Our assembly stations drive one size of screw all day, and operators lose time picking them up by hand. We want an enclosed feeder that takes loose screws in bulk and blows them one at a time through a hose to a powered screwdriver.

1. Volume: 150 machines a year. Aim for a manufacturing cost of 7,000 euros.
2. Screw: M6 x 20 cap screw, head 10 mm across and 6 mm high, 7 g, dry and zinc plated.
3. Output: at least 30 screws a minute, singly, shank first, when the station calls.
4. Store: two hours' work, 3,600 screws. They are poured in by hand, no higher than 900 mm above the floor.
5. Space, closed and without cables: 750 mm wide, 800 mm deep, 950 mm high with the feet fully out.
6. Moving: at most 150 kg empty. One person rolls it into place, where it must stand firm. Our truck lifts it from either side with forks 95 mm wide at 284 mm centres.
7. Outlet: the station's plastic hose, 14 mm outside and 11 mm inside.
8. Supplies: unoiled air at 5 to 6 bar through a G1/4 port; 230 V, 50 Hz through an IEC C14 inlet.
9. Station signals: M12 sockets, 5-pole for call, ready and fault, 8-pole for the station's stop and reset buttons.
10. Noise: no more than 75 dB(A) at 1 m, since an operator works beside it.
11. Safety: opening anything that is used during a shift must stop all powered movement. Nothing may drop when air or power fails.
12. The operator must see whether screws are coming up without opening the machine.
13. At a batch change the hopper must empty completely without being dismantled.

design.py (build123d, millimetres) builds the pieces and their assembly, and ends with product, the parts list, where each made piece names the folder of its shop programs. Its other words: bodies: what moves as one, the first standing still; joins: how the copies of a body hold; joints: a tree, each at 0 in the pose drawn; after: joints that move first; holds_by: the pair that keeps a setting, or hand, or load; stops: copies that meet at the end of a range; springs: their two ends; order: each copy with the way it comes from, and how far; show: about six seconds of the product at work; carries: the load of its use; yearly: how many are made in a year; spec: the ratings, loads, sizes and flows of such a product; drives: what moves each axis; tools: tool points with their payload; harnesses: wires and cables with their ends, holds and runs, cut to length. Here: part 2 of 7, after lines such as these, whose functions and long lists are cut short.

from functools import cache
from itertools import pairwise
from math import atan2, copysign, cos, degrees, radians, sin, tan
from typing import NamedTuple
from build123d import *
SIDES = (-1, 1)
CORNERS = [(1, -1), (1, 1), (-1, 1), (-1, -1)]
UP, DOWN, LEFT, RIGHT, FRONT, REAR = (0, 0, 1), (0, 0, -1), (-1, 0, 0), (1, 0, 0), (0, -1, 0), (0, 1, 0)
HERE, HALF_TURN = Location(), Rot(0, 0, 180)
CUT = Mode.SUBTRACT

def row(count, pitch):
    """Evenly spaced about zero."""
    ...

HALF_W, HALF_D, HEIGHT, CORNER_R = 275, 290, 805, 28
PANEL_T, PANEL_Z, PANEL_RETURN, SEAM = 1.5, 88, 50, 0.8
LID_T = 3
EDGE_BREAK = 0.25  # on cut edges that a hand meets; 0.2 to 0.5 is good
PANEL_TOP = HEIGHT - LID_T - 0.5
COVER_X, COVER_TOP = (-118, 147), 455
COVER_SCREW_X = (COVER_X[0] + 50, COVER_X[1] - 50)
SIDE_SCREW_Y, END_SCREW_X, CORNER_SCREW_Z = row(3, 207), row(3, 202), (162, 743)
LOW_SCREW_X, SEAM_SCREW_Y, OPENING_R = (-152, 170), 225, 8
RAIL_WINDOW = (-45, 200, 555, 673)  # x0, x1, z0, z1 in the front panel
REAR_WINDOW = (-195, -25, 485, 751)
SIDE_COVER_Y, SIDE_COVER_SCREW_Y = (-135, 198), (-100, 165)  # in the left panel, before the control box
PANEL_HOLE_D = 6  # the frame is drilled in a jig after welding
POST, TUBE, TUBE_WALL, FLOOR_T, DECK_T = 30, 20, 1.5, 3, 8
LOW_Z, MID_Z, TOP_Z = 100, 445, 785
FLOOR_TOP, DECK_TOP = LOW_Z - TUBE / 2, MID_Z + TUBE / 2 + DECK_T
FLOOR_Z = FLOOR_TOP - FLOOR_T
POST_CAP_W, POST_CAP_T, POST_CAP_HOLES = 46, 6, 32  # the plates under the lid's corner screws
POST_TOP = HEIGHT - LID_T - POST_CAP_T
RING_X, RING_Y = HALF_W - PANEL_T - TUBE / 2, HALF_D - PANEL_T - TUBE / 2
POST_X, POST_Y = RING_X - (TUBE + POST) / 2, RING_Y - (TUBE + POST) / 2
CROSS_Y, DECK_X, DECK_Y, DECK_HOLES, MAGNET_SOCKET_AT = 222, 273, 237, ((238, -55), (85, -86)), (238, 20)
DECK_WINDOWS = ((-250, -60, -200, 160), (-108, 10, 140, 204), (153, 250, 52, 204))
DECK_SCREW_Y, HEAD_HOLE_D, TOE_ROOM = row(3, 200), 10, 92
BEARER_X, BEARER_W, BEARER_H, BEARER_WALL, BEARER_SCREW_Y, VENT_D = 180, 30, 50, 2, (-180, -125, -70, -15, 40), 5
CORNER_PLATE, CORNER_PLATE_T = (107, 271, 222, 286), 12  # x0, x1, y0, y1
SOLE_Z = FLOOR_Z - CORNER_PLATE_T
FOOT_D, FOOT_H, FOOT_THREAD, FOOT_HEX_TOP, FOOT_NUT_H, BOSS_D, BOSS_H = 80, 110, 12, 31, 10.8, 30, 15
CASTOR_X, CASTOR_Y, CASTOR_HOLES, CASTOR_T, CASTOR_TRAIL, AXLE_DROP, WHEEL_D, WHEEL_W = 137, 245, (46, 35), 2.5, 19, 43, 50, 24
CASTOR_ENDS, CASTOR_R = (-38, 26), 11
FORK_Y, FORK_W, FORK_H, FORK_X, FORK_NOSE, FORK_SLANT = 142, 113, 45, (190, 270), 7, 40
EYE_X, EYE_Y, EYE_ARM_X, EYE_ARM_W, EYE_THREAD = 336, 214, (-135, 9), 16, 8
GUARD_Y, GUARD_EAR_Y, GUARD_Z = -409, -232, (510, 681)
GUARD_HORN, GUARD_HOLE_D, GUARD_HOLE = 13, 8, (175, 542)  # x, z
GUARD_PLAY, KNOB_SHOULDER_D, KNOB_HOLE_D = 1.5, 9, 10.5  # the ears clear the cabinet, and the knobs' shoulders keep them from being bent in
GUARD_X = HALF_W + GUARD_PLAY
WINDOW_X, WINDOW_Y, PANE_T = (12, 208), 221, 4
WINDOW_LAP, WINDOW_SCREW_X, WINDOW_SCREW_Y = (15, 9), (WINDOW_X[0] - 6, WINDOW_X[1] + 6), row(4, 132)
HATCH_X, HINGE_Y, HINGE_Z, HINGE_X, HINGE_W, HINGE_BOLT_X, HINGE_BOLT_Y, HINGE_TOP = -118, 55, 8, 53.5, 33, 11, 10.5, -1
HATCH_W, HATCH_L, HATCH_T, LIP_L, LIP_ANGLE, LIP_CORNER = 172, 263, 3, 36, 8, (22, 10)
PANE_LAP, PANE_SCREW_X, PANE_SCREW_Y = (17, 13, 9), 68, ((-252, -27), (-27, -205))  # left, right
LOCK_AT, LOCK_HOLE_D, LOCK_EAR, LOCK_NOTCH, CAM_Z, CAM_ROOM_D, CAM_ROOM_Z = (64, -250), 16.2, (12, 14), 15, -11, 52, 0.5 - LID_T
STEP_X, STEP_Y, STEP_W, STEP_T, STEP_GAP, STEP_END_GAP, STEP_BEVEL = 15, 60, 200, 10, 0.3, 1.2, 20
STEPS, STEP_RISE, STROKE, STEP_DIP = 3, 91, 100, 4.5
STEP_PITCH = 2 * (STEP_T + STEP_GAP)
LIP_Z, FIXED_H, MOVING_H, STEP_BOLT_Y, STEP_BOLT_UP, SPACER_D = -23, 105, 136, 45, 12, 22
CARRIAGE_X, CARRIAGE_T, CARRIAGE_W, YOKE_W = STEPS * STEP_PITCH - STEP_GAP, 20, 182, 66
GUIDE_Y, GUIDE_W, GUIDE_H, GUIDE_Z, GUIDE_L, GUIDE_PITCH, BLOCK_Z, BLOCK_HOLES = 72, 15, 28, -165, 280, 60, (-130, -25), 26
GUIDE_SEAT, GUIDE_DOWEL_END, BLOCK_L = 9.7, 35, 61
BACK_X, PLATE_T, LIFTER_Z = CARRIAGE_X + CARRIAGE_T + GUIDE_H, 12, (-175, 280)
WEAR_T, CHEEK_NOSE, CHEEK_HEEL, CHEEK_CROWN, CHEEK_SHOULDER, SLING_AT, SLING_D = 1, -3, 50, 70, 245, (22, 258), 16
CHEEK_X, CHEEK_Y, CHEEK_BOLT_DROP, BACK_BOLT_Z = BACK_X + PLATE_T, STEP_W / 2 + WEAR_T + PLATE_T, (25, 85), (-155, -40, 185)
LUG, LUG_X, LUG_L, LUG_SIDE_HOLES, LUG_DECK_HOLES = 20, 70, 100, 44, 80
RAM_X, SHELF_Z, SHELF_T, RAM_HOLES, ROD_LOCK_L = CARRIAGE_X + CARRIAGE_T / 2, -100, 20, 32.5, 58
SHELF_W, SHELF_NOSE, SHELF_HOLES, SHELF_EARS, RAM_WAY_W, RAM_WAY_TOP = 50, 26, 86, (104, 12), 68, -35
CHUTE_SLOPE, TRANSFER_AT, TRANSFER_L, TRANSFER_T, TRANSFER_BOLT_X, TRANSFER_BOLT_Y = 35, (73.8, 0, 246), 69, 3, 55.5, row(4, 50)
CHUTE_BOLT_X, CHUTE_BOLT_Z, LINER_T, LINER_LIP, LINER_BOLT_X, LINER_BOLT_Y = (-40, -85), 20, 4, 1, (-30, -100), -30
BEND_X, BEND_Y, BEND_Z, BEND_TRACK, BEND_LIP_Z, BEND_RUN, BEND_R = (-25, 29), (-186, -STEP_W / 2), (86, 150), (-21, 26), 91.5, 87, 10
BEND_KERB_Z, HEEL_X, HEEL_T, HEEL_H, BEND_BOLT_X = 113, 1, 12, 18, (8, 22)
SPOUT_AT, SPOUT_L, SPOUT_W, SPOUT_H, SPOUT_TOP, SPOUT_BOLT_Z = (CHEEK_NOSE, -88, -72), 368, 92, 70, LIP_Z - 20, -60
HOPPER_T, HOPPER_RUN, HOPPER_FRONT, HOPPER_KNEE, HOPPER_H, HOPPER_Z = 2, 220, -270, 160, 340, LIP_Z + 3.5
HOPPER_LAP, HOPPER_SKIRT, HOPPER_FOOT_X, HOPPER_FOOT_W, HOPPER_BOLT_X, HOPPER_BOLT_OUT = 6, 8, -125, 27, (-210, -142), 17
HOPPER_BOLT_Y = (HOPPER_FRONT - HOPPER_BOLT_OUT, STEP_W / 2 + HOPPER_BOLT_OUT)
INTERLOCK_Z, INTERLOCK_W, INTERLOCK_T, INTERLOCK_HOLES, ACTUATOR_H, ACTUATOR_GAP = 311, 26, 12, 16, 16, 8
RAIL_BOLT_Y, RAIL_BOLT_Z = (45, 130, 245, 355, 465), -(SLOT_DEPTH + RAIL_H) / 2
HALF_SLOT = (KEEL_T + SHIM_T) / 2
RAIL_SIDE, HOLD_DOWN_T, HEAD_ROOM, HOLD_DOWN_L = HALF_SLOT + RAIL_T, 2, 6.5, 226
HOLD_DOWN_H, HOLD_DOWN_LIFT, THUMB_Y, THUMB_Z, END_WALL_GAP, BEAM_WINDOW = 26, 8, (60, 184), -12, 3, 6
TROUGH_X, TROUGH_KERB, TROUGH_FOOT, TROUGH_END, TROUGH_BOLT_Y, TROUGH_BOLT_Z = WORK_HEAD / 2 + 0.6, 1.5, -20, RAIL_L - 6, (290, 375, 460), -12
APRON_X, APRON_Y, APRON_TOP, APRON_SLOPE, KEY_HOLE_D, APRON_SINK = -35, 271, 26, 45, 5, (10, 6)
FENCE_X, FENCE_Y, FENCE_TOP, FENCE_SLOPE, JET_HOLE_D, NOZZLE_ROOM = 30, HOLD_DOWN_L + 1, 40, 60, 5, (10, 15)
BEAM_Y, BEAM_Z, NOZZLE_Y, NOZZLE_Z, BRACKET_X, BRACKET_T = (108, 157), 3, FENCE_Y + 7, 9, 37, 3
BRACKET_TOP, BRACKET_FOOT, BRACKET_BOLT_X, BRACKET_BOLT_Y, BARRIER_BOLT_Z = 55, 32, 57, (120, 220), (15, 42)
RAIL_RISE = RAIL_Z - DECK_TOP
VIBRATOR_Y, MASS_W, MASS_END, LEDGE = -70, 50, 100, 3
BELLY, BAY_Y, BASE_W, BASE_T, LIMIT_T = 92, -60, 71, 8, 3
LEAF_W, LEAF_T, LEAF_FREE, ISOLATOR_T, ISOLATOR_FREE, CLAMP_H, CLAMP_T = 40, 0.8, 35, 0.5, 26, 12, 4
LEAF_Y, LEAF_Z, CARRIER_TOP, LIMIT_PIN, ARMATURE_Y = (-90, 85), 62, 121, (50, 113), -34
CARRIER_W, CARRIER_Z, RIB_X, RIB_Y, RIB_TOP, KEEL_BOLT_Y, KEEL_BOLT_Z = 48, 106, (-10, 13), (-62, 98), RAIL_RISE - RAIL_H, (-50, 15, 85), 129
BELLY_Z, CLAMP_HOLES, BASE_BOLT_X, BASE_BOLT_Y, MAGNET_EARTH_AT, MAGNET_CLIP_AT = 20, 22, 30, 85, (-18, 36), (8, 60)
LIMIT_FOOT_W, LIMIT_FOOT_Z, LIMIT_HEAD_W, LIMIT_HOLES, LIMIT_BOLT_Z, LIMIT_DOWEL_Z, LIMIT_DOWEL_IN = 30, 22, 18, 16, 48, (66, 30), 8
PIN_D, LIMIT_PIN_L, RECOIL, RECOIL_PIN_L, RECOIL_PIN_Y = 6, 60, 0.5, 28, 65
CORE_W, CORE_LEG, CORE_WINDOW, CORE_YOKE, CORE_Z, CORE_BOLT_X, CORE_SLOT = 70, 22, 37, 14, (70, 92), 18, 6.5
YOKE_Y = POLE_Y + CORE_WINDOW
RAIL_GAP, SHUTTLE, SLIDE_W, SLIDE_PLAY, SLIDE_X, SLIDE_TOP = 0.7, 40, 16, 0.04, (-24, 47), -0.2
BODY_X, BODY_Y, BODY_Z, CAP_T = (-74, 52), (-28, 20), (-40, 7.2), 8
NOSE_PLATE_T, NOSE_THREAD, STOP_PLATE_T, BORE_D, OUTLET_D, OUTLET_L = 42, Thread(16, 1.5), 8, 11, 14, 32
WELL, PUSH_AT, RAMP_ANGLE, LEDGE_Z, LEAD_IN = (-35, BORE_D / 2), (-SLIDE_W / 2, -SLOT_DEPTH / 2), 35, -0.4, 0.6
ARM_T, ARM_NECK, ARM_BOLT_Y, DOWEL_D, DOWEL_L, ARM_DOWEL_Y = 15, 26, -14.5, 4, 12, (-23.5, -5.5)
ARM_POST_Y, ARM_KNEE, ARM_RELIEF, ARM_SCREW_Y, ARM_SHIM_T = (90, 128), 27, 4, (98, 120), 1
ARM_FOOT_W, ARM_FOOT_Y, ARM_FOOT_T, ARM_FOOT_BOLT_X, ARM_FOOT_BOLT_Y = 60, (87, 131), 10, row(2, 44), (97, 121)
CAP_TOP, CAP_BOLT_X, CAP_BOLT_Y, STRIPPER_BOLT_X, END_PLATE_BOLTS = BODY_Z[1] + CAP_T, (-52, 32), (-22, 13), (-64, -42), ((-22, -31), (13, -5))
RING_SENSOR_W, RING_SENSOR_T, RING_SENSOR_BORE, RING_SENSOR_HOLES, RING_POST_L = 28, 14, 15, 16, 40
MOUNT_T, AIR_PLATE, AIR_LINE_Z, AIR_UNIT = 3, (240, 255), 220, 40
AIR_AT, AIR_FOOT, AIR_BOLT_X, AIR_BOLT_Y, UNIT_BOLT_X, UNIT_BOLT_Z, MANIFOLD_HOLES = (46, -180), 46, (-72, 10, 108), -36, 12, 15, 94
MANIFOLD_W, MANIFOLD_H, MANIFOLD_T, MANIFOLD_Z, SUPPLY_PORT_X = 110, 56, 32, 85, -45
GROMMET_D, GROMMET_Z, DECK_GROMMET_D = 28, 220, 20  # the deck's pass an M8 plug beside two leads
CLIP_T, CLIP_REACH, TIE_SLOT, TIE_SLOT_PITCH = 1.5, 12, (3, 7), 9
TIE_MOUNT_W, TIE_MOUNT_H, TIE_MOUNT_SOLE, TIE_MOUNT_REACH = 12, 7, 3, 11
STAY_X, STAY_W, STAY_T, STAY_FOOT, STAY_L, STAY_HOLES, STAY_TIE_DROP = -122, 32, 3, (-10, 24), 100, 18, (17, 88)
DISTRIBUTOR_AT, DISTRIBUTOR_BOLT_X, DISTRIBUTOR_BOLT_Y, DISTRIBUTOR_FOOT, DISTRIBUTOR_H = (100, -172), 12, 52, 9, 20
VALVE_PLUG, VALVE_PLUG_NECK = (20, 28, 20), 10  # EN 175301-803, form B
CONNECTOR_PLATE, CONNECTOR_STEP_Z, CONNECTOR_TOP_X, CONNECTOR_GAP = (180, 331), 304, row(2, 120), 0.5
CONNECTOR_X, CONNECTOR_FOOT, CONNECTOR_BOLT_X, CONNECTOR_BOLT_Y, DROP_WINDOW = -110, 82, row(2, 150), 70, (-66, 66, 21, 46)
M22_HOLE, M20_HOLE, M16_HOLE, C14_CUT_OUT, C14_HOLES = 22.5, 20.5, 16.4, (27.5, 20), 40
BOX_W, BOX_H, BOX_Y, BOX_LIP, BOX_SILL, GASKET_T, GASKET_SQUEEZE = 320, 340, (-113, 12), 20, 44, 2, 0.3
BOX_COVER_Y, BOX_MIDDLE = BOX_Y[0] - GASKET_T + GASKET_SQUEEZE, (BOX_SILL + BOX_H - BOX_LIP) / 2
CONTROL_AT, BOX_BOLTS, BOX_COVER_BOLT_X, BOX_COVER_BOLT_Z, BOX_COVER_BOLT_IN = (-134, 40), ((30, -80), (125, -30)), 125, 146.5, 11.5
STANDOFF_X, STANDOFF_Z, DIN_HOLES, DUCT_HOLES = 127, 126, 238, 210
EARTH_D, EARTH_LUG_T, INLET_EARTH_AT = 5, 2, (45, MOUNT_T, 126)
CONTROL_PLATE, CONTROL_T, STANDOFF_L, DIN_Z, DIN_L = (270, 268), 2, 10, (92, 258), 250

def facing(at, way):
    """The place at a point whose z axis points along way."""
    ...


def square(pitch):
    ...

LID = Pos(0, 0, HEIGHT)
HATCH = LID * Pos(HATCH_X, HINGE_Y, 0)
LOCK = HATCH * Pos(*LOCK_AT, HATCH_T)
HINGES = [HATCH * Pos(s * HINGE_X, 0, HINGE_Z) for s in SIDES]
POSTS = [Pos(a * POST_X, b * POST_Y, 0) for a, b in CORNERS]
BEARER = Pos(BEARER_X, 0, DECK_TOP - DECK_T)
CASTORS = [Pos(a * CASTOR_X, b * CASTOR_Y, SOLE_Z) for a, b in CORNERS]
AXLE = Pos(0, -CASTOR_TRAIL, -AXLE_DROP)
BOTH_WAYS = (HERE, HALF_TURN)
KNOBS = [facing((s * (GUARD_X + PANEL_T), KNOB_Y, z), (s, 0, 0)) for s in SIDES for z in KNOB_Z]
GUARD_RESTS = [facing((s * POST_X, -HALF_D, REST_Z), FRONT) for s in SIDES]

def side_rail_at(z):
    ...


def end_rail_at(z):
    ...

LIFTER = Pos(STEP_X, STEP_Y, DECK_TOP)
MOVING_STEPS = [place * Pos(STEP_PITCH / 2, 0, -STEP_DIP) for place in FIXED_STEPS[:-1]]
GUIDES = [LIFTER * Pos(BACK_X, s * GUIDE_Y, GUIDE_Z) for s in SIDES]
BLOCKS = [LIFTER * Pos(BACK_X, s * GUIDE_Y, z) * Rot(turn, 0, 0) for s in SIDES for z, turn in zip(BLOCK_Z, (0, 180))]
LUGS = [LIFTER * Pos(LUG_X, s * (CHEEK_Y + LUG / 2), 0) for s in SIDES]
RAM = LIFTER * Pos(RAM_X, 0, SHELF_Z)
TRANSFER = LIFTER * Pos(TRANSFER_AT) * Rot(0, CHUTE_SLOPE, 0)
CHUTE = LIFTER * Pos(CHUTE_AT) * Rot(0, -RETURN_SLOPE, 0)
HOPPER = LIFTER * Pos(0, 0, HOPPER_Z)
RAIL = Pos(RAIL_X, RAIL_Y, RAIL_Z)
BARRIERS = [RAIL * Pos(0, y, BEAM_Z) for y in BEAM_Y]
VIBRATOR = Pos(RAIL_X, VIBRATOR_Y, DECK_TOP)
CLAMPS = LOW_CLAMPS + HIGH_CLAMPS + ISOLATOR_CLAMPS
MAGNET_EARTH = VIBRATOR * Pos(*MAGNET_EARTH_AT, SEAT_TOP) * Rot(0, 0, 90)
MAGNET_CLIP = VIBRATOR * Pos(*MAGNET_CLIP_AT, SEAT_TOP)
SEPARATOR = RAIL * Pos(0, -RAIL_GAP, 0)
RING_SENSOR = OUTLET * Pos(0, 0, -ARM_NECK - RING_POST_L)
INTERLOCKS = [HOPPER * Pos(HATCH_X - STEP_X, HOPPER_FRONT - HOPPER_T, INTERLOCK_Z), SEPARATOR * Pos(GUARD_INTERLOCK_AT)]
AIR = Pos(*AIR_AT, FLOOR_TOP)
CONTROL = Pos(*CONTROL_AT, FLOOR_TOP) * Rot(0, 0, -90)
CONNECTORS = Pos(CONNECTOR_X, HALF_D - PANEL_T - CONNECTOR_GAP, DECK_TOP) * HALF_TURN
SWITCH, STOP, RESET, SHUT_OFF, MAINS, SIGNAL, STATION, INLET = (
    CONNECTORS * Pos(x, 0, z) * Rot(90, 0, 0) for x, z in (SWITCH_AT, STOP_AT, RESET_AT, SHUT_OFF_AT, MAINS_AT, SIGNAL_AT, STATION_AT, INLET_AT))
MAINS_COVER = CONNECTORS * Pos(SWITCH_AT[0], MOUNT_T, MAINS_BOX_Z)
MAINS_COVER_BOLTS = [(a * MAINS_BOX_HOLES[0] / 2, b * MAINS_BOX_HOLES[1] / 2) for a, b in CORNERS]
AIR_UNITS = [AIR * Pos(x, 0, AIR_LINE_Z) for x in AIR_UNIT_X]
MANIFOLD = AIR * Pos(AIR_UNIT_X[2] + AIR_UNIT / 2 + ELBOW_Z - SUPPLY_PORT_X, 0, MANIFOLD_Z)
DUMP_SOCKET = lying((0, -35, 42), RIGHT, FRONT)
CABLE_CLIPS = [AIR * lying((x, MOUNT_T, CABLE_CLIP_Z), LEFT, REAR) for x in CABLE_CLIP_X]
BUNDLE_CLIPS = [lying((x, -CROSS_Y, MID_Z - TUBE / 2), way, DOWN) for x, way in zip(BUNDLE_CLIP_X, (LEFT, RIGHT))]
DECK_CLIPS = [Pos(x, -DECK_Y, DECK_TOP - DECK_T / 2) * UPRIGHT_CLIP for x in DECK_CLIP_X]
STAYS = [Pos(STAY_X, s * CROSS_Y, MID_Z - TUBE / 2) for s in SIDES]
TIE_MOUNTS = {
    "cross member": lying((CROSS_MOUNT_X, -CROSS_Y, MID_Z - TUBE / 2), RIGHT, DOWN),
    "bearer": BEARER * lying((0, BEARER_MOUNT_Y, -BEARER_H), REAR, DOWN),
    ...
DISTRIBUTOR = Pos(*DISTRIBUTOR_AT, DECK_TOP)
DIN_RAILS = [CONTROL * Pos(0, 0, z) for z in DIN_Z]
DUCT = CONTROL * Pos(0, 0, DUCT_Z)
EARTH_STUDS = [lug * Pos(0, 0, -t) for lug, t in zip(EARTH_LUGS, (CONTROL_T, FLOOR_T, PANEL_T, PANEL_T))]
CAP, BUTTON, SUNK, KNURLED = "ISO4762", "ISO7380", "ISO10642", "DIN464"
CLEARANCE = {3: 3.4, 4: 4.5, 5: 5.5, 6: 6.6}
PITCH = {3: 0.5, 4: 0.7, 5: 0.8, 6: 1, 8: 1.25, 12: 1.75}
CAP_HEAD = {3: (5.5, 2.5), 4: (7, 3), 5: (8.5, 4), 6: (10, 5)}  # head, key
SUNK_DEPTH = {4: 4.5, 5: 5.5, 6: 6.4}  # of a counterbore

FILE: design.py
NUTS = {4: (7, 3.2), 5: (8, 4.7)}  # flats, height
SMALL_KEY = {3: 2, 4: 2.5, 5: 3}
CLINCH_HOLE, CLINCH_BODY = {4: 5.4, 5: 6.4}, {4: 7.9, 5: 8.7}
STANDOFF_HOLE = 7.1  # for M4
RIVET_NUT_D, RIVET_NUT_HEAD, RIVET_NUT_FOLD = 7, 8, TUBE_WALL + 2  # M5; once set, its shank is folded up behind the wall


class Screws(NamedTuple):
    """A set of like screws; each seat lies under a head or its washer, its z axis pointing out of the work."""
    standard: str
    d: int
    length: int
    seats: list


def seats(places, way, points):
    places = [places] if isinstance(places, Location) else places
    return [place * facing(point, way) for place in places for point in points]


SIDE_SCREWS = ([(y, z) for y in SIDE_SCREW_Y for z in (LOW_Z, TOP_Z)] + [(y, MID_Z) for y in (-POST_Y, SEAM_SCREW_Y, POST_Y)]
               + [(POST_Y, z) for z in CORNER_SCREW_Z])
END_SCREWS = ([(x, TOP_Z) for x in END_SCREW_X] + [(x, LOW_Z) for x in LOW_SCREW_X] + [(-POST_X, MID_Z)]
              + [(x, z) for x in COVER_SCREW_X for z in (LOW_Z, MID_Z)] + [(POST_X, z) for z in CORNER_SCREW_Z])
STEP_BOLTS = [(SUNK_DEPTH[6], s * STEP_BOLT_Y, STEP_BOLT_UP - MOVING_H) for s in SIDES]
CHEEK_BOLTS = ([(i * STEP_PITCH + STEP_T / 2, LIP_Z + i * STEP_RISE - drop) for i in range(STEPS + 1) for drop in CHEEK_BOLT_DROP]
               + [(BACK_X + PLATE_T / 2, z) for z in BACK_BOLT_Z])
INTERLOCK_BOLTS = [(x, -INTERLOCK_T, 0) for x in row(2, INTERLOCK_HOLES)]
BOX_COVER_BOLTS = [(a * (BOX_COVER_BOLT_X if b else BOX_W / 2 - BOX_COVER_BOLT_IN), BOX_MIDDLE + b * BOX_COVER_BOLT_Z)
                   for b in (0, -1, 1) for a in (-1, 0, 1) if a or b]

SCREWS = {
    "Panel screw": Screws(BUTTON, 5, 12, seats(BOTH_WAYS, RIGHT, [(HALF_W, y, z) for y, z in SIDE_SCREWS])
                          + seats(BOTH_WAYS, FRONT, [(x, -HALF_D, z) for x, z in END_SCREWS])),
    "Side cover screw": Screws(BUTTON, 5, 12, seats(HERE, LEFT, [(-HALF_W, y, z) for y in SIDE_COVER_SCREW_Y for z in (LOW_Z, MID_Z)])),
    "Deck screw": Screws(CAP, 5, 10, seats(BOTH_WAYS, DOWN, [(RING_X, y, DECK_TOP - DECK_T - TUBE_WALL) for y in DECK_SCREW_Y])),
    "Bearer screw": Screws(CAP, 5, 8, seats(BEARER, DOWN, [(0, y, -BEARER_WALL) for y in BEARER_SCREW_Y])),
    "Castor screw": Screws(BUTTON, 5, 12, seats(CASTORS, DOWN, [(a * CASTOR_HOLES[0] / 2, b * CASTOR_HOLES[1] / 2, -CASTOR_T) for a, b in CORNERS])),
    "Lid screw": Screws(BUTTON, 5, 8, seats(POSTS, UP, [(x, 0, HEIGHT) for x in row(2, POST_CAP_HOLES)])),
    "Window screw": Screws(BUTTON, 4, 16, seats(LID, UP, [(x, y, 0) for x in WINDOW_SCREW_X for y in WINDOW_SCREW_Y])),
    "Pane screw": Screws(BUTTON, 4, 16, seats(HATCH, UP, [(s * PANE_SCREW_X, y, HATCH_T) for s, ys in zip(SIDES, PANE_SCREW_Y) for y in ys])),
    "Hinge screw": Screws(SUNK, 3, 10, seats(HINGES, UP, [(s * HINGE_BOLT_X, HINGE_BOLT_Y, HINGE_TOP) for s in SIDES])),
    "Hatch screw": Screws(SUNK, 3, 8, seats(HINGES, UP, [(s * HINGE_BOLT_X, -HINGE_BOLT_Y, HINGE_TOP) for s in SIDES])),
    "Cam screw": Screws(BUTTON, 4, 8, seats(LOCK, DOWN, [(0, 0, CAM_Z)])),
    "Guide screw": Screws(CAP, 4, 20, seats(GUIDES, LEFT, [(-GUIDE_SEAT, 0, GUIDE_L / 2 + z) for z in row(GUIDE_L // GUIDE_PITCH + 1, GUIDE_PITCH)])),
    "Block screw": Screws(CAP, 4, 20, seats(BLOCKS, LEFT, [(SUNK_DEPTH[4] - GUIDE_H - CARRIAGE_T, y, z) for y, z in square(BLOCK_HOLES)])),
    "Low step screw": Screws(CAP, 6, 55, seats(MOVING_STEPS[0], LEFT, STEP_BOLTS)),
    "Middle step screw": Screws(CAP, 6, 35, seats(MOVING_STEPS[1], LEFT, STEP_BOLTS)),
    "Top step screw": Screws(CAP, 6, 16, seats(MOVING_STEPS[2], LEFT, STEP_BOLTS)),
    "Cheek screw": Screws(CAP, 5, 16, [LIFTER * facing((x, s * (CHEEK_Y - SUNK_DEPTH[5]), z), (0, s, 0)) for s in SIDES for x, z in CHEEK_BOLTS]),
    "Lug screw": Screws(CAP, 6, 30, [lug * facing((x, s * LUG / 2, LUG / 2), (0, s, 0)) for s, lug in zip(SIDES, LUGS) for x in row(2, LUG_SIDE_HOLES)]),
    "Lifter screw": Screws(CAP, 6, 30, seats(LUGS, UP, [(x, 0, LUG) for x in row(2, LUG_DECK_HOLES)])),
    "Shelf screw": Screws(CAP, 6, 25, seats(LIFTER, RIGHT, [(CHEEK_X + SHELF_EARS[1], y, SHELF_Z + SHELF_T / 2) for y in row(2, SHELF_HOLES)])),
    "Cylinder screw": Screws(CAP, 6, 30, seats(RAM, UP, [(x, y, SHELF_T) for x, y in square(RAM_HOLES)])),
    "Transfer screw": Screws(SUNK, 3, 10, seats(TRANSFER, UP, [(TRANSFER_BOLT_X, y, 0) for y in TRANSFER_BOLT_Y])),
    "Chute screw": Screws(BUTTON, 4, 8, seats(CHUTE, FRONT, [(x, -PANEL_T, CHUTE_BOLT_Z) for x in CHUTE_BOLT_X])),
    "Liner screw": Screws(SUNK, 4, 12, seats(CHUTE, UP, [(x, LINER_BOLT_Y, PANEL_T + LINER_T) for x in LINER_BOLT_X])),
    "Bend screw": Screws(CAP, 4, 20, seats(LIFTER, FRONT, [(x, -CHEEK_Y - HEEL_T, BEND_Z[0] - HEEL_H / 2) for x in BEND_BOLT_X])),
    "Emptying chute screw": Screws(BUTTON, 5, 12, seats(LIFTER, LEFT, [(CHEEK_NOSE - PANEL_T, s * (CHEEK_Y - PLATE_T / 2), SPOUT_BOLT_Z) for s in SIDES])),
    "Hopper screw": Screws(CAP, 5, 8, seats(HOPPER, UP, [(x, y, HOPPER_T - HOPPER_Z) for x in HOPPER_BOLT_X for y in HOPPER_BOLT_Y])),
    "Rail screw": Screws(CAP, 4, 20, seats(RAIL, RIGHT, [(RAIL_SIDE, y, RAIL_BOLT_Z) for y in RAIL_BOLT_Y])),

    "Fence screw": Screws(CAP, 4, 25, seats(RAIL, RIGHT, [(FENCE_X, y, TROUGH_BOLT_Z) for y in TROUGH_BOLT_Y])),
    "Apron screw": Screws(CAP, 4, 25, seats(RAIL, LEFT, [(APRON_X + APRON_SINK[1], y, TROUGH_BOLT_Z) for y in TROUGH_BOLT_Y])),
    "Hold down screw": Screws(KNURLED, 4, 8, seats(RAIL, RIGHT, [(RAIL_SIDE + HOLD_DOWN_T, y, THUMB_Z) for y in THUMB_Y])),
    "Keel screw": Screws(CAP, 5, 16, seats(VIBRATOR, LEFT, [(-HALF_SLOT, y, KEEL_BOLT_Z) for y in KEEL_BOLT_Y])),
    "Leaf screw": Screws(CAP, 4, 12, seats(CLAMPS, FRONT, [(x, -CLAMP_T, 0) for x in row(2, CLAMP_HOLES)])),
    "Magnet screw": Screws(CAP, 5, 30, seats(VIBRATOR, UP, [(s * CORE_BOLT_X, YOKE_Y + CORE_YOKE / 2, CORE_Z[1]) for s in SIDES])),
    "Earth screw": Screws(CAP, EARTH_D, 10, seats(MAGNET_EARTH, UP, [(0, 0, EARTH_LUG_T)])),
    "Armature screw": Screws(CAP, 5, 45, seats(VIBRATOR, DOWN, [(s * CORE_BOLT_X, ARMATURE_Y, CORE_Z[0]) for s in SIDES])),
    "Limit screw": Screws(BUTTON, 4, 10, [VIBRATOR * facing((a * (MASS_W / 2 + LIMIT_T), LIMIT_PIN[0] + b * LIMIT_HOLES / 2, LIMIT_BOLT_Z), (a, 0, 0))
                                          for a, b in CORNERS]),
    "Vibrator screw": Screws(CAP, 5, 16, seats(VIBRATOR, UP, [(a * BASE_BOLT_X, b * BASE_BOLT_Y, BASE_T) for a, b in CORNERS])),
    "Bracket screw": Screws(CAP, 5, 10, seats(RAIL, UP, [(BRACKET_BOLT_X, y, BRACKET_T - RAIL_RISE) for y in BRACKET_BOLT_Y])),
    "Barrier screw": Screws(CAP, 4, 10, seats(BARRIERS, RIGHT, [(BRACKET_X + BRACKET_T, 0, z) for z in BARRIER_BOLT_Z])),
    "Arm screw": Screws(CAP, 5, 16, seats(SEPARATOR, DOWN, [(0, y, SUNK_DEPTH[5] - RAIL_RISE) for y in ARM_SCREW_Y])),
    "Arm foot screw": Screws(CAP, 5, 16, seats(SEPARATOR, UP, [(x, y, ARM_FOOT_T - RAIL_RISE) for x in ARM_FOOT_BOLT_X for y in ARM_FOOT_BOLT_Y])),
    "Separator screw": Screws(CAP, 6, 35, seats(SEPARATOR, DOWN, [(0, ARM_BOLT_Y, BODY_Z[0] - ARM_NECK)])),
    "Cap screw": Screws(CAP, 4, 16, seats(SEPARATOR, UP, [(x, y, CAP_TOP) for x in CAP_BOLT_X for y in CAP_BOLT_Y])),
    "Stripper screw": Screws(CAP, 3, 12, seats(SEPARATOR, UP, [(x, -SLIDE_W / 2, CAP_TOP) for x in STRIPPER_BOLT_X])),
    "Nose plate screw": Screws(CAP, 4, 50, seats(SEPARATOR, LEFT, [(BODY_X[0] - NOSE_PLATE_T, y, z) for y, z in END_PLATE_BOLTS])),
    "Stop plate screw": Screws(CAP, 4, 16, seats(SEPARATOR, RIGHT, [(BODY_X[1] + STOP_PLATE_T, y, z) for y, z in END_PLATE_BOLTS])),
    "Hatch interlock screw": Screws(CAP, 4, 20, seats(INTERLOCKS[0], FRONT, INTERLOCK_BOLTS)),
    "Guard interlock screw": Screws(CAP, 4, 16, seats(INTERLOCKS[1], FRONT, INTERLOCK_BOLTS)),
    "Ring sensor screw": Screws(CAP, 4, 60, seats(RING_SENSOR, DOWN, [(-WELL[0], y, -RING_SENSOR_T) for y in row(2, RING_SENSOR_HOLES)])),
    "Plate screw": Screws(CAP, 5, 8, seats(AIR, UP, [(x, AIR_BOLT_Y, MOUNT_T) for x in AIR_BOLT_X])),
    "Connector plate screw": Screws(CAP, 5, 10, seats(CONNECTORS, UP, [(x, CONNECTOR_BOLT_Y, MOUNT_T) for x in CONNECTOR_BOLT_X])),
    "Connector top screw": Screws(BUTTON, 5, 12, seats(CONNECTORS, REAR, [(x, TUBE - CONNECTOR_GAP + MOUNT_T, TOP_Z - DECK_TOP) for x in CONNECTOR_TOP_X])),
    "Mains cover screw": Screws(BUTTON, 4, 10, seats(MAINS_COVER, FRONT, [(x, -MOUNT_T, z) for x, z in MAINS_COVER_BOLTS])),
    "Inlet screw": Screws(BUTTON, 3, 6, seats(MAINS, UP, [(x, 0, 3) for x in row(2, C14_HOLES)])),
    "Air unit screw": Screws(CAP, 4, 45, seats(AIR_UNITS[1], FRONT, [(s * UNIT_BOLT_X, -AIR_UNIT, s * UNIT_BOLT_Z) for s in SIDES])),
    "Manifold screw": Screws(CAP, 4, 40, seats(MANIFOLD, FRONT, [(x, -MANIFOLD_T, 0) for x in row(2, MANIFOLD_HOLES)])),
    "Clip screw": Screws(BUTTON, 4, 8, seats([*CABLE_CLIPS, MAGNET_CLIP, *DECK_CLIPS], UP, [(0, 0, CLIP_T)])),
    "Bundle screw": Screws(CAP, 5, 12, seats(BUNDLE_CLIPS, UP, [(0, 0, CLIP_T)])),
    "Stay screw": Screws(BUTTON, 5, 12, seats(STAYS, DOWN, [(x, 0, -STAY_T) for x in row(2, STAY_HOLES)])),
    "Mount screw": Screws(BUTTON, 5, 12, seats(TIE_MOUNTS.values(), UP, [(0, 0, TIE_MOUNT_SOLE)])),
    "Valve plug screw": Screws(BUTTON, 3, 25, seats(AIR_UNITS[1] * DUMP_SOCKET, UP, [(0, 0, VALVE_PLUG[2])])),
    "Distributor screw": Screws(CAP, 4, 16, seats(DISTRIBUTOR, UP, [(s * DISTRIBUTOR_BOLT_X, s * DISTRIBUTOR_BOLT_Y, DISTRIBUTOR_FOOT) for s in SIDES])),
    "Box screw": Screws(CAP, 5, 8, seats(CONTROL, UP, [(s * x, y, PANEL_T) for s in SIDES for x, y in BOX_BOLTS])),
    "Box cover screw": Screws(BUTTON, 4, 10, seats(CONTROL, FRONT, [(x, BOX_COVER_Y - PANEL_T, z) for x, z in BOX_COVER_BOLTS])),
    "Control plate screw": Screws(BUTTON, 4, 8, seats(CONTROL, FRONT, [(a * STANDOFF_X, 0, BOX_MIDDLE + b * STANDOFF_Z) for a, b in CORNERS])),
    "DIN rail screw": Screws(BUTTON, 4, 6, seats(DIN_RAILS, FRONT, [(x, -1, 0) for x in row(2, DIN_HOLES)])),
    "Duct screw": Screws(BUTTON, 4, 6, seats(DUCT, FRONT, [(x, -2, 0) for x in row(2, DUCT_HOLES)])),
}
PANEL_SEATS = SCREWS["Panel screw"].seats + SCREWS["Side cover screw"].seats
RIVET_NUTS = ([seat * Pos(0, 0, -PANEL_T) for seat in PANEL_SEATS if round(seat.position.Z) not in CORNER_SCREW_Z] + BUNDLE_CLIPS
              + [seat * Pos(0, 0, -t) for name, t in (("Connector top screw", MOUNT_T), ("Stay screw", STAY_T)) for seat in SCREWS[name].seats]
              + [TIE_MOUNTS["cross member"], TIE_MOUNTS["bearer"]])


class Washer(NamedTuple):
    name: str
    inside: float
    outside: float
    t: float
    grams: float = None


PLAIN = {4: Washer("ISO7089 M4", 4.3, 9, 0.8), 5: Washer("ISO7089 M5", 5.3, 10, 1)}
SERRATED = {4: Washer("serrated safety washer 4.3 x 7 x 0.5", 4.3, 7, 0.5, 0.09), 5: Washer("serrated safety washer 5.3 x 9 x 0.6", 5.3, 9, 0.6, 0.18)}
# Under the heads of the screws of the same name. The screws of lifter, separator, apron and fence take thread locker instead
WASHERS = {name: SERRATED[SCREWS[f"{name} screw"].d] for name in ("Leaf", "Magnet", "Armature", "Limit", "Vibrator", "Keel", "Rail", "Cam")}
WASHERS |= {"Fence": PLAIN[4], "Apron": PLAIN[4], "Bend": PLAIN[4], "Arm foot": PLAIN[5], "Box": PLAIN[5], "Box cover": PLAIN[4]._replace(name="NYLON M4")}


def behind_screws(name, depth):
    """The places at a depth under the screws' seats, facing on into the work."""
    return [seat * Pos(0, 0, -depth) * Rot(180, 0, 0) for seat in SCREWS[name].seats]


WINDOW_WASHERS, PANE_WASHERS = behind_screws("Window screw", LID_T + PANE_T), behind_screws("Pane screw", HATCH_T + PANE_T)
# Self-clinching nuts, where the sheet is too thin to tap
BOX_NUTS = behind_screws("Box cover screw", 2 * PANEL_T + GASKET_T - GASKET_SQUEEZE)
MOUNT_NUT = TIE_MOUNTS["air plate"] * Pos(0, 0, -MOUNT_T) * Rot(180, 0, 0)
FLOOR_NUTS = behind_screws("Plate screw", MOUNT_T + FLOOR_T) + behind_screws("Box screw", PANEL_T + FLOOR_T)
CONTROL_NUTS = behind_screws("DIN rail screw", 1 + CONTROL_T) + behind_screws("Duct screw", 2 + CONTROL_T)
AIR_NUTS = (behind_screws("Air unit screw", AIR_UNIT + MOUNT_T) + behind_screws("Manifold screw", MANIFOLD_T + MOUNT_T)
            + behind_screws("Clip screw", CLIP_T + MOUNT_T)[:len(CABLE_CLIPS)])
STANDOFFS = [seat * Pos(0, 0, -BOX_Y[1]) for seat in SCREWS["Control plate screw"].seats]

# ---------------------------------------------------------------- features, for use inside BuildPart


def block(x0, x1, y0, y1, z0, z1, mode=Mode.ADD):
    with Locations(((x0 + x1) / 2, (y0 + y1) / 2, (z0 + z1) / 2)):
        Box(abs(x1 - x0), abs(y1 - y0), abs(z1 - z0), mode=mode)


def barrel(d, z0, z1, *places, mode=Mode.ADD):
    """A cylinder from z0 to z1 on the z axis of each place."""
    with Locations(*[place * Pos(0, 0, (z0 + z1) / 2) for place in places or [HERE]]):
        Cylinder(d / 2, abs(z1 - z0), mode=mode)


def bore(d, z0, z1, *places):
    barrel(d, z0, z1, *places, mode=CUT)


def slot(width, length, along, z0, z1, *places):
    """Like a bore, but drawn out to that length in a direction of the piece."""
    for place in places:
        with BuildSketch(Plane(place.position, along, place.z_axis.direction).offset(z0), mode=Mode.PRIVATE) as sketch:
            SlotOverall(length, width)
        extrude(sketch.sketch, amount=z1 - z0, mode=CUT)


def outline(points):
    """A sketch through (u, v) or (u, v, corner radius)."""
    with BuildSketch() as sketch:
        Polygon(*[p[:2] for p in points], align=None)
        for u, v, radius in (p for p in points if len(p) == 3):
            fillet(sketch.vertices().sort_by_distance((u, v, 0))[0], radius)
    return sketch.sketch


def prism(axis, points, start, end, mode=Mode.ADD, place=HERE):
    """An outline drawn out along X (points are y, z), Y (x, z) or Z (x, y)."""
    plane, sign = {"X": (Plane.YZ, 1), "Y": (Plane.XZ, -1), "Z": (Plane.XY, 1)}[axis]
    plane = Plane(place * plane.offset(sign * start).location)
    extrude(plane * outline(points), amount=sign * (end - start), dir=plane.z_dir, mode=mode)


def turned(points, mode=Mode.ADD, place=HERE):
    """An outline of (radius, z) revolved about the z axis of the place."""
    revolve(place * Plane.XZ.location * outline(points), place.z_axis, mode=mode)


def edges_broken(blank, t):
    """Sheet t thick with both edges of its outline and of its openings broken; screw holes are only deburred."""
    def across(edge):
        return abs(edge.length - t) < 0.001

    with BuildPart() as part:
        add(blank)
        cut_faces = part.faces().filter_by(lambda face: any(map(across, face.edges())))
        chamfer([edge for edge in cut_faces.edges() if not (across(edge) or edge.is_closed)], EDGE_BREAK)
    return part.part


def rounded(u0, u1, v0, v1, radius):
    return [(u0, v0, radius), (u1, v0, radius), (u1, v1, radius), (u0, v1, radius)]


def hexagon(flats):
    return [(flats / 3 ** 0.5 * cos(radians(a)), flats / 3 ** 0.5 * sin(radians(a))) for a in range(0, 360, 60)]


def bent(line, t, radius):
    """The section of sheet t thick that lies left of a line, with that inside radius at each bend."""
    points = [Vector(*p) for p in line]
    normals = [(b - a).normalized().rotate(Axis.Z, 90) for a, b in zip(points, points[1:])]
    near, far = [], []
    for p, a, b in zip(points, normals[:1] + normals, normals + normals[-1:]):
        q, turn = p + (a + b) * (t / (1 + a.dot(b))), a.cross(b).Z
        if abs(turn) < 1e-9:
            near.append((p.X, p.Y))
            far.append((q.X, q.Y))
        else:
            near.append((p.X, p.Y, radius + t * (turn > 0)))
            far.append((q.X, q.Y, radius + t * (turn < 0)))
    return near + far[::-1]


def seats_on(place, name):
    """The seats of a set of screws, as the piece at that place sees them."""
    return [place.inverse() * seat for seat in SCREWS[name].seats]


def drill(place, *names):
    for name in names:
        bore(CLEARANCE[SCREWS[name].d], -SCREWS[name].length, 0, *seats_on(place, name))


def tap(place, *names, past=None):
    """Threads that run on past the screws' tips, by three and a half pitches unless given."""
    for name in names:
        screws = SCREWS[name]
        bore(screws.d, -screws.length - (past or 3.5 * PITCH[screws.d]), 0, *seats_on(place, name))


def counterbore(place, name):
    drill(place, name)
    bore(CAP_HEAD[SCREWS[name].d][0] + 1, 0, SCREWS[name].d + 2, *seats_on(place, name))


def countersink(place, name):
    d = SCREWS[name].d
    drill(place, name)
    with Locations(*seats_on(place, name)):
        Cone(d / 2, 1.12 * d, 0.62 * d, align=(Align.CENTER, Align.CENTER, Align.MAX), mode=CUT)


def tube(length):
    """A length of the frame's square tube, along x."""
    half, inner = TUBE / 2, TUBE / 2 - TUBE_WALL
    prism("X", rounded(-half, half, -half, half, TUBE_WALL), -length / 2, length / 2)
    block(-length / 2, length / 2, -inner, inner, -inner, inner, CUT)


def tie_bridges(t, *places):
    """Two slots through sheet at each place; a cable tie goes round the bridge between them."""
    for place in places:
        slot(*TIE_SLOT, place.x_axis.direction, -t, 0, *[place * Pos(0, y, 0) for y in row(2, TIE_SLOT_PITCH)])


def rivet_nut_holes(place, wall=TUBE_WALL):
    mouths = [place.inverse() * nut for nut in RIVET_NUTS]
    bore(RIVET_NUT_D, -wall, 0, *mouths)
    with Locations(*mouths):
        Cone(RIVET_NUT_D / 2, RIVET_NUT_HEAD / 2, (RIVET_NUT_HEAD - RIVET_NUT_D) / 2, align=(Align.CENTER, Align.CENTER, Align.MAX), mode=CUT)


# ---------------------------------------------------------------- standard parts


@cache
def make_screw(standard, d, length):
    r = d / 2
    shank = [(0, -length), (0.8 * r, -length), (r, 0.2 * r - length)]
    with BuildPart() as part:
        if standard == CAP:
            (head, key), top = CAP_HEAD[d], d
            turned(shank + [(r, 0), (head / 2, 0), (head / 2, 0.9 * d), (0.45 * head, d), (0, d)])
        elif standard == BUTTON:
            key, top = SMALL_KEY[d], 0.55 * d
            turned(shank + [(r, 0), (0.95 * d, 0), (0.95 * d, 0.1 * d), (0.62 * d, top, 0.45 * d), (0, top)])
        else:
            key, top = SMALL_KEY[d], 0
            turned(shank + [(r, -0.62 * d), (1.12 * d, 0), (0, 0)])
        prism("Z", hexagon(key), top - 0.5 * key, top, CUT)
    return part.part


def make_thumb_screw():
    """DIN 464, M4 x 8."""
    with BuildPart() as part:
        turned([(0, -8), (1.6, -8), (2, -7.6), (2, 0), (4, 0), (4, 6, 0.5), (8, 6), (8, 9.5), (0, 9.5)])
        with Locations((0, 0, 8)), PolarLocations(8, 18):
            Box(0.8, 0.8, 4, rotation=(0, 0, 45), mode=CUT)
    return part.part


@cache
def make_nut(d, flats, height):
    with BuildPart() as part:
        prism("Z", hexagon(flats), 0, height)
        bore(d, 0, height)
    return part.part


def make_stop_screw():
    with BuildPart() as part:
        turned([(0, -20), (1.9, -20), (2.5, -19.4), (2.5, 0), (0, 0)])
        prism("Z", hexagon(2.5), -3, 0, CUT)
    return part.part


def make_spring_pin(length):
    with BuildPart() as part:
        barrel(PIN_D, 0, length)
        chamfer(part.edges().filter_by(GeomType.CIRCLE), 0.6)
        bore(3.6, 0, length)
    return part.part


def make_dowel(length=DOWEL_L):
    with BuildPart() as part:
        barrel(DOWEL_D, 0, length)
        chamfer(part.edges().filter_by(GeomType.CIRCLE), 0.4)
    return part.part


@cache
def make_lock_nut():
    """ISO 10511, M4."""
    flats, height = NUTS[4]
    with BuildPart() as part:
        prism("Z", hexagon(flats), 0, height)
        turned([(0, height), (3.3, height), (3.3, 5, 0.5), (0, 5)])
        bore(4, 0, 5)
    return part.part


@cache
def make_washer(washer):
    with BuildPart() as part:
        barrel(washer.outside, 0, washer.t)
        bore(washer.inside, 0, washer.t)
    return part.part


@cache
def make_clinch_nut(d):
    with BuildPart() as part:
        barrel(CLINCH_BODY[d], 0, 2)
        barrel(CLINCH_HOLE[d], -0.9, 0)
        bore(d, -0.9, 2)
    return part.part


def make_rivet_nut():
    """With a small countersunk head."""
    r, head = RIVET_NUT_D / 2, RIVET_NUT_HEAD / 2
    with BuildPart() as part:
        turned([(2.8, 0), (head, 0), (r, r - head), (r, -10), (2.5, -10), (2.5, -RIVET_NUT_FOLD), (2.8, -RIVET_NUT_FOLD)])
    return part.part


def make_stud(d, length):
    with BuildPart() as part:
        barrel(d, 0, length)
        chamfer(part.edges().sort_by(Axis.Z)[-1], 0.6)
    return part.part


def make_standoff():
    with BuildPart() as part:
        barrel(STANDOFF_HOLE, 0, STANDOFF_L)
        bore(4, 0, STANDOFF_L)
    return part.part


def make_gland(gland):
    r, dome, length = gland.thread.d / 2, gland.dome / 2, gland.length
    with BuildPart() as part:
        prism("Z", hexagon(gland.flats), 0, 3.5)
        turned([(0, -8), (r, -8), (r, 5.5), (dome, 5.5), (dome, length - 6), (r, length), (0, length)])
        bore(gland.seal, -8, length)
    return part.part


# ---------------------------------------------------------------- frame


def floor_blank():
    x, y = HALF_W - PANEL_T - 0.5, HALF_D - PANEL_T - 0.5
    with BuildPart() as part:
        prism("Z", rounded(-x, x, -y, y, CORNER_R - 2), 0, FLOOR_T)
        bore(FOOT_THREAD + 2, 0, FLOOR_T, *POSTS)
        bore(CLINCH_HOLE[5], -FLOOR_T, 0, *[Pos(0, 0, -FLOOR_Z) * nut for nut in FLOOR_NUTS])
        bore(EARTH_D, 0, FLOOR_T, Pos(0, 0, -FLOOR_Z) * EARTH_STUDS[1])
    return part.part


def make_floor():
    return edges_broken(floor_blank(), FLOOR_T)


def make_post():
    half, inner = POST / 2, POST / 2 - TUBE_WALL
    with BuildPart() as part:
        prism("Z", rounded(-half, half, -half, half, TUBE_WALL), 0, POST_TOP - FLOOR_TOP)
        block(-inner, inner, -inner, inner, 0, POST_TOP - FLOOR_TOP, CUT)
    return part.part


def make_post_cap():
    """The lid is screwed to it. The four are welded on while bolted to a template of the lid's holes."""
    with BuildPart() as part:
        prism("Z", rounded(-POST_CAP_W / 2, POST_CAP_W / 2, -POST / 2, POST / 2, 7), 0, POST_CAP_T)
        tap(POSTS[0] * Pos(0, 0, POST_TOP), "Lid screw")
    return part.part


def make_side_rail(z=LOW_Z):
    with BuildPart() as part:
        tube(2 * (HALF_D - CORNER_R))
        rivet_nut_holes(HALF_TURN * side_rail_at(z))
        drill(side_rail_at(z), "Deck screw")
        bore(HEAD_HOLE_D, 0, TUBE, *seats_on(side_rail_at(z), "Deck screw"))  # the heads pass the lower wall
    return part.part


def make_deck_rail():
    return make_side_rail(MID_Z)


def make_top_end_rail(z=TOP_Z):
    with BuildPart() as part:
        tube(2 * (HALF_W - CORNER_R))
        rivet_nut_holes(HALF_TURN * end_rail_at(z))
    return part.part


def make_middle_end_rail():
    return make_top_end_rail(MID_Z)


def make_low_end_rail():
    return make_top_end_rail(LOW_Z)


def make_cross_member():
    with BuildPart() as part:
        tube(2 * RING_X - TUBE)
        rivet_nut_holes(Pos(0, -CROSS_Y, MID_Z))  # these also vent the tube for welding
    return part.part


def make_bearer():
    """The deck is screwed down on it all along the vibrator's sole."""
    half, inner, end = BEARER_W / 2, BEARER_W / 2 - BEARER_WALL, CROSS_Y - TUBE / 2
    with BuildPart() as part:
        prism("Y", rounded(-half, half, -BEARER_H, 0, BEARER_WALL), -end, end)
        block(-inner, inner, -end, end, BEARER_WALL - BEARER_H, -BEARER_WALL, CUT)
        drill(BEARER, "Bearer screw")
        bore(HEAD_HOLE_D, 0, BEARER_H, *seats_on(BEARER, "Bearer screw"))  # the heads pass the lower wall
        rivet_nut_holes(BEARER, BEARER_WALL)
    return part.part


def make_bearer_leg():
    """Stands over a corner plate, and carries a cross member and an end of the bearer."""
    with BuildPart() as part:
        tube(MID_Z - LOW_Z)
        bore(VENT_D, 0, TUBE)  # vents the tube for welding
    return part.part


def make_pad():
    with BuildPart() as part:
        Box(TUBE, TUBE, TUBE)
        Hole(5 / 2)  # M5
    return part.part


def make_corner_plate():
    """Carries a foot and a castor; turned over for the other hand."""
    x0, x1, y0, y1 = CORNER_PLATE
    x0, x1, y0, y1 = x0 - POST_X, x1 - POST_X, y0 - POST_Y, y1 - POST_Y
    with BuildPart() as part:
        prism("Z", [(x0, y0, 5), (x1, y0, 2), (x1, y1, CORNER_R - 4), (x0, y1, 5)], -CORNER_PLATE_T / 2, CORNER_PLATE_T / 2)
        Hole(FOOT_THREAD / 2 + 1)
        tap(POSTS[1] * Pos(0, 0, SOLE_Z + CORNER_PLATE_T / 2), "Castor screw", past=4)
    return part.part


def make_foot_boss():
    with BuildPart() as part:
        barrel(BOSS_D, 0, BOSS_H)
        bore(FOOT_THREAD, 0, BOSS_H)
    return part.part


def make_fork_guide():
    half, length = FORK_W / 2, FORK_X[1] - FORK_X[0]
    with BuildPart() as part:
        prism("X", bent([(half, -FORK_H), (half, 0), (-half, 0), (-half, -FORK_H)], FLOOR_T, FLOOR_T), 0, length)
        prism("Y", [(length, -FORK_NOSE), (length, -FORK_H), (length - FORK_SLANT, -FORK_H)], -half, half, CUT)
    return part.part


def make_eye_arm():
    """For a tether of up to 800 N; the machine is lifted by its fork guides."""
    with BuildPart() as part:
        block(*EYE_ARM_X, -EYE_ARM_W / 2, EYE_ARM_W / 2, -CORNER_PLATE_T, 0)
        bore(EYE_THREAD, -CORNER_PLATE_T, 0)
    return part.part


def make_eye_bolt():
    with BuildPart() as part:
        turned([(0, -11), (4, -11), (4, 0), (7.5, 0), (7.5, 3), (5, 9), (0, 9)])
        with Locations(Pos(0, 0, 25) * Rot(90, 0, 0)):
            Torus(18, 3.8)
    return part.part

def make_deck():
    front, rear = STEP_Y + HOPPER_FRONT - HOPPER_T - 1, STEP_Y + CHEEK_Y + 1
    left, right, waist = STEP_X - TOE_ROOM, STEP_X + CHEEK_X + 1.5, STEP_Y - CHEEK_Y - 1
    with BuildPart() as part:
        prism("Z", rounded(-DECK_X, DECK_X, -DECK_Y, DECK_Y, 5), -DECK_T, 0)
        # The hopper's toe and the lifter hang through
        prism("Z", [(left, front, 2), (STEP_X + 2, front, 2), (STEP_X + 2, waist, 2), (right, waist, 2), (right, rear, 2), (left, rear, 2)], -DECK_T, 0, CUT)
        for window in DECK_WINDOWS:
            prism("Z", rounded(*window, OPENING_R), -DECK_T, 0, CUT)
        bore(DECK_GROMMET_D, -DECK_T, 0, *[Pos(x, y) for x, y in DECK_HOLES])
        place = Pos(0, 0, DECK_TOP)
        bore(M16_HOLE, -DECK_T, 0, Pos(MAGNET_SOCKET_AT))
        tap(place, "Deck screw", "Lifter screw", "Hopper screw", "Vibrator screw", "Bracket screw", "Arm foot screw", "Connector plate screw",
            "Distributor screw", "Clip screw", "Bearer screw", "Mount screw")
    return part.part


def make_foot_base():
    """Knuckle foot with two anchor holes."""
    anchors = [Pos(s * 31, 0, 0) for s in SIDES]
    with BuildPart() as part:
        turned([(0, 0), (FOOT_D / 2, 0), (FOOT_D / 2, 11, 2), (16, 22), (0, 22)])
        barrel(16, 5, 20, *anchors)
        bore(7, 0, 22, *anchors)
        bore(14, 10, 22)
    return part.part


def make_foot_stem():
    with BuildPart() as part:
        barrel(14, 10, 22)
        prism("Z", hexagon(22), 22, FOOT_HEX_TOP)
        barrel(FOOT_THREAD, FOOT_HEX_TOP, FOOT_H)
    return part.part


def make_castor_plate():
    with BuildPart() as part:
        prism("Z", rounded(-28.5, 28.5, -23, 23, 5), -CASTOR_T, 0)
        turned([(0, -CASTOR_T), (17, -CASTOR_T), (17, -6), (5, -6), (5, -9.1), (8, -9.1), (8, -11), (0, -11)])
        drill(CASTORS[0], "Castor screw")
    return part.part


def make_castor_fork():
    half, y, z, (nose, heel) = WHEEL_W / 2 + 1, -CASTOR_TRAIL, -AXLE_DROP, CASTOR_ENDS
    with BuildPart() as part:
        prism("X", [(nose, -6), (heel, -6), (heel, -46, 12), (10, -57, 8), (2, -46), (y + 6, z + 3), (y + 5, z - 7, 4), (y - 7, z - 7, 4),
                    (y - 7, -17, 3), (nose, -17)], -half - CASTOR_T, half + CASTOR_T)
        prism("Z", rounded(-half - CASTOR_T, half + CASTOR_T, nose, heel, CASTOR_R), -60, -6, Mode.INTERSECT)
        barrel(38, -9, -6)
        prism("Z", rounded(-half, half, nose + CASTOR_T, heel - CASTOR_T, CASTOR_R - CASTOR_T), -60, -9, CUT)
        bore(10.1, -9, -6)
        barrel(8, -half - 5, half + 5, AXLE * Rot(0, 90, 0))
    return part.part


def make_castor_wheel():
    across = Rot(0, 90, 0)
    with BuildPart() as part:
        barrel(WHEEL_D, -WHEEL_W / 2, WHEEL_W / 2, across)
        fillet(part.edges().filter_by(GeomType.CIRCLE), 3)
        for s in SIDES:
            bore(38, s * (WHEEL_W / 2 - 1.5), s * WHEEL_W / 2, across)
        barrel(16, -WHEEL_W / 2 - 0.8, WHEEL_W / 2 + 0.8, across)
        bore(8.1, -WHEEL_W, WHEEL_W, across)
    return part.part


# ---------------------------------------------------------------- panels and guard


def panel(quarters):
    """A wall with one rolled corner: the front one, or one so many quarter turns on."""
    along, out = (HALF_D, HALF_W) if quarters % 2 else (HALF_W, HALF_D)
    line = [(-along, PANEL_RETURN - out), (-along, -out), (along - PANEL_RETURN - SEAM, -out)]
    prism("Z", bent(line, PANEL_T, CORNER_R - PANEL_T), PANEL_Z, PANEL_TOP, place=Rot(0, 0, 90 * quarters))
    if quarters % 2 == 0:
        prism("Y", rounded(*COVER_X, 0, COVER_TOP, 2), -HALF_D, PANEL_T - HALF_D, CUT, Rot(0, 0, 90 * quarters))
    bore(PANEL_HOLE_D, -5, 0, *SCREWS["Panel screw"].seats, *KNOBS, *GUARD_RESTS)


def front_panel_blank():
    with BuildPart() as part:
        panel(0)
        prism("Y", rounded(*RAIL_WINDOW, OPENING_R), -HALF_D, PANEL_T - HALF_D, CUT)
    return part.part


def make_front_panel():
    return edges_broken(front_panel_blank(), PANEL_T)


def right_panel_blank():
    with BuildPart() as part:
        panel(1)
    return part.part


def make_right_panel():
    return edges_broken(right_panel_blank(), PANEL_T)


def rear_panel_blank():
    with BuildPart() as part:
        panel(2)
        prism("Y", rounded(*REAR_WINDOW, OPENING_R), HALF_D - PANEL_T, HALF_D, CUT)
    return part.part


def make_rear_panel():
    return edges_broken(rear_panel_blank(), PANEL_T)


def left_panel_blank():
    with BuildPart() as part:
        panel(3)
        prism("X", rounded(*SIDE_COVER_Y, 0, COVER_TOP, 2), -HALF_W, PANEL_T - HALF_W, CUT)
    return part.part


def make_left_panel():
    return edges_broken(left_panel_blank(), PANEL_T)


def service_cover_blank():
    with BuildPart() as part:
        prism("Y", rounded(COVER_X[0] + SEAM, COVER_X[1] - SEAM, PANEL_Z, COVER_TOP - SEAM, 1.5), -HALF_D, PANEL_T - HALF_D)
        bore(PANEL_HOLE_D, -PANEL_T, 0, *PANEL_SEATS)
    return part.part


def make_service_cover():
    return edges_broken(service_cover_blank(), PANEL_T)


def side_cover_blank():
    with BuildPart() as part:
        prism("X", rounded(SIDE_COVER_Y[0] + SEAM, SIDE_COVER_Y[1] - SEAM, PANEL_Z, COVER_TOP - SEAM, 1.5), -HALF_W, PANEL_T - HALF_W)
        bore(PANEL_HOLE_D, -PANEL_T, 0, *PANEL_SEATS)
    return part.part


def make_side_cover():
    return edges_broken(side_cover_blank(), PANEL_T)


def guard_wrap_blank():
    x = GUARD_X + PANEL_T
    with BuildPart() as part:
        prism("Z", bent([(-x, GUARD_EAR_Y), (-x, GUARD_Y), (x, GUARD_Y), (x, GUARD_EAR_Y)], PANEL_T, CORNER_R - PANEL_T), *GUARD_Z)
        bore(KNOB_HOLE_D, -PANEL_T, 0, *KNOBS)
        bore(GUARD_HOLE_D, -PANEL_T, 0, facing((GUARD_HOLE[0], GUARD_Y, GUARD_HOLE[1]), FRONT))
    return part.part
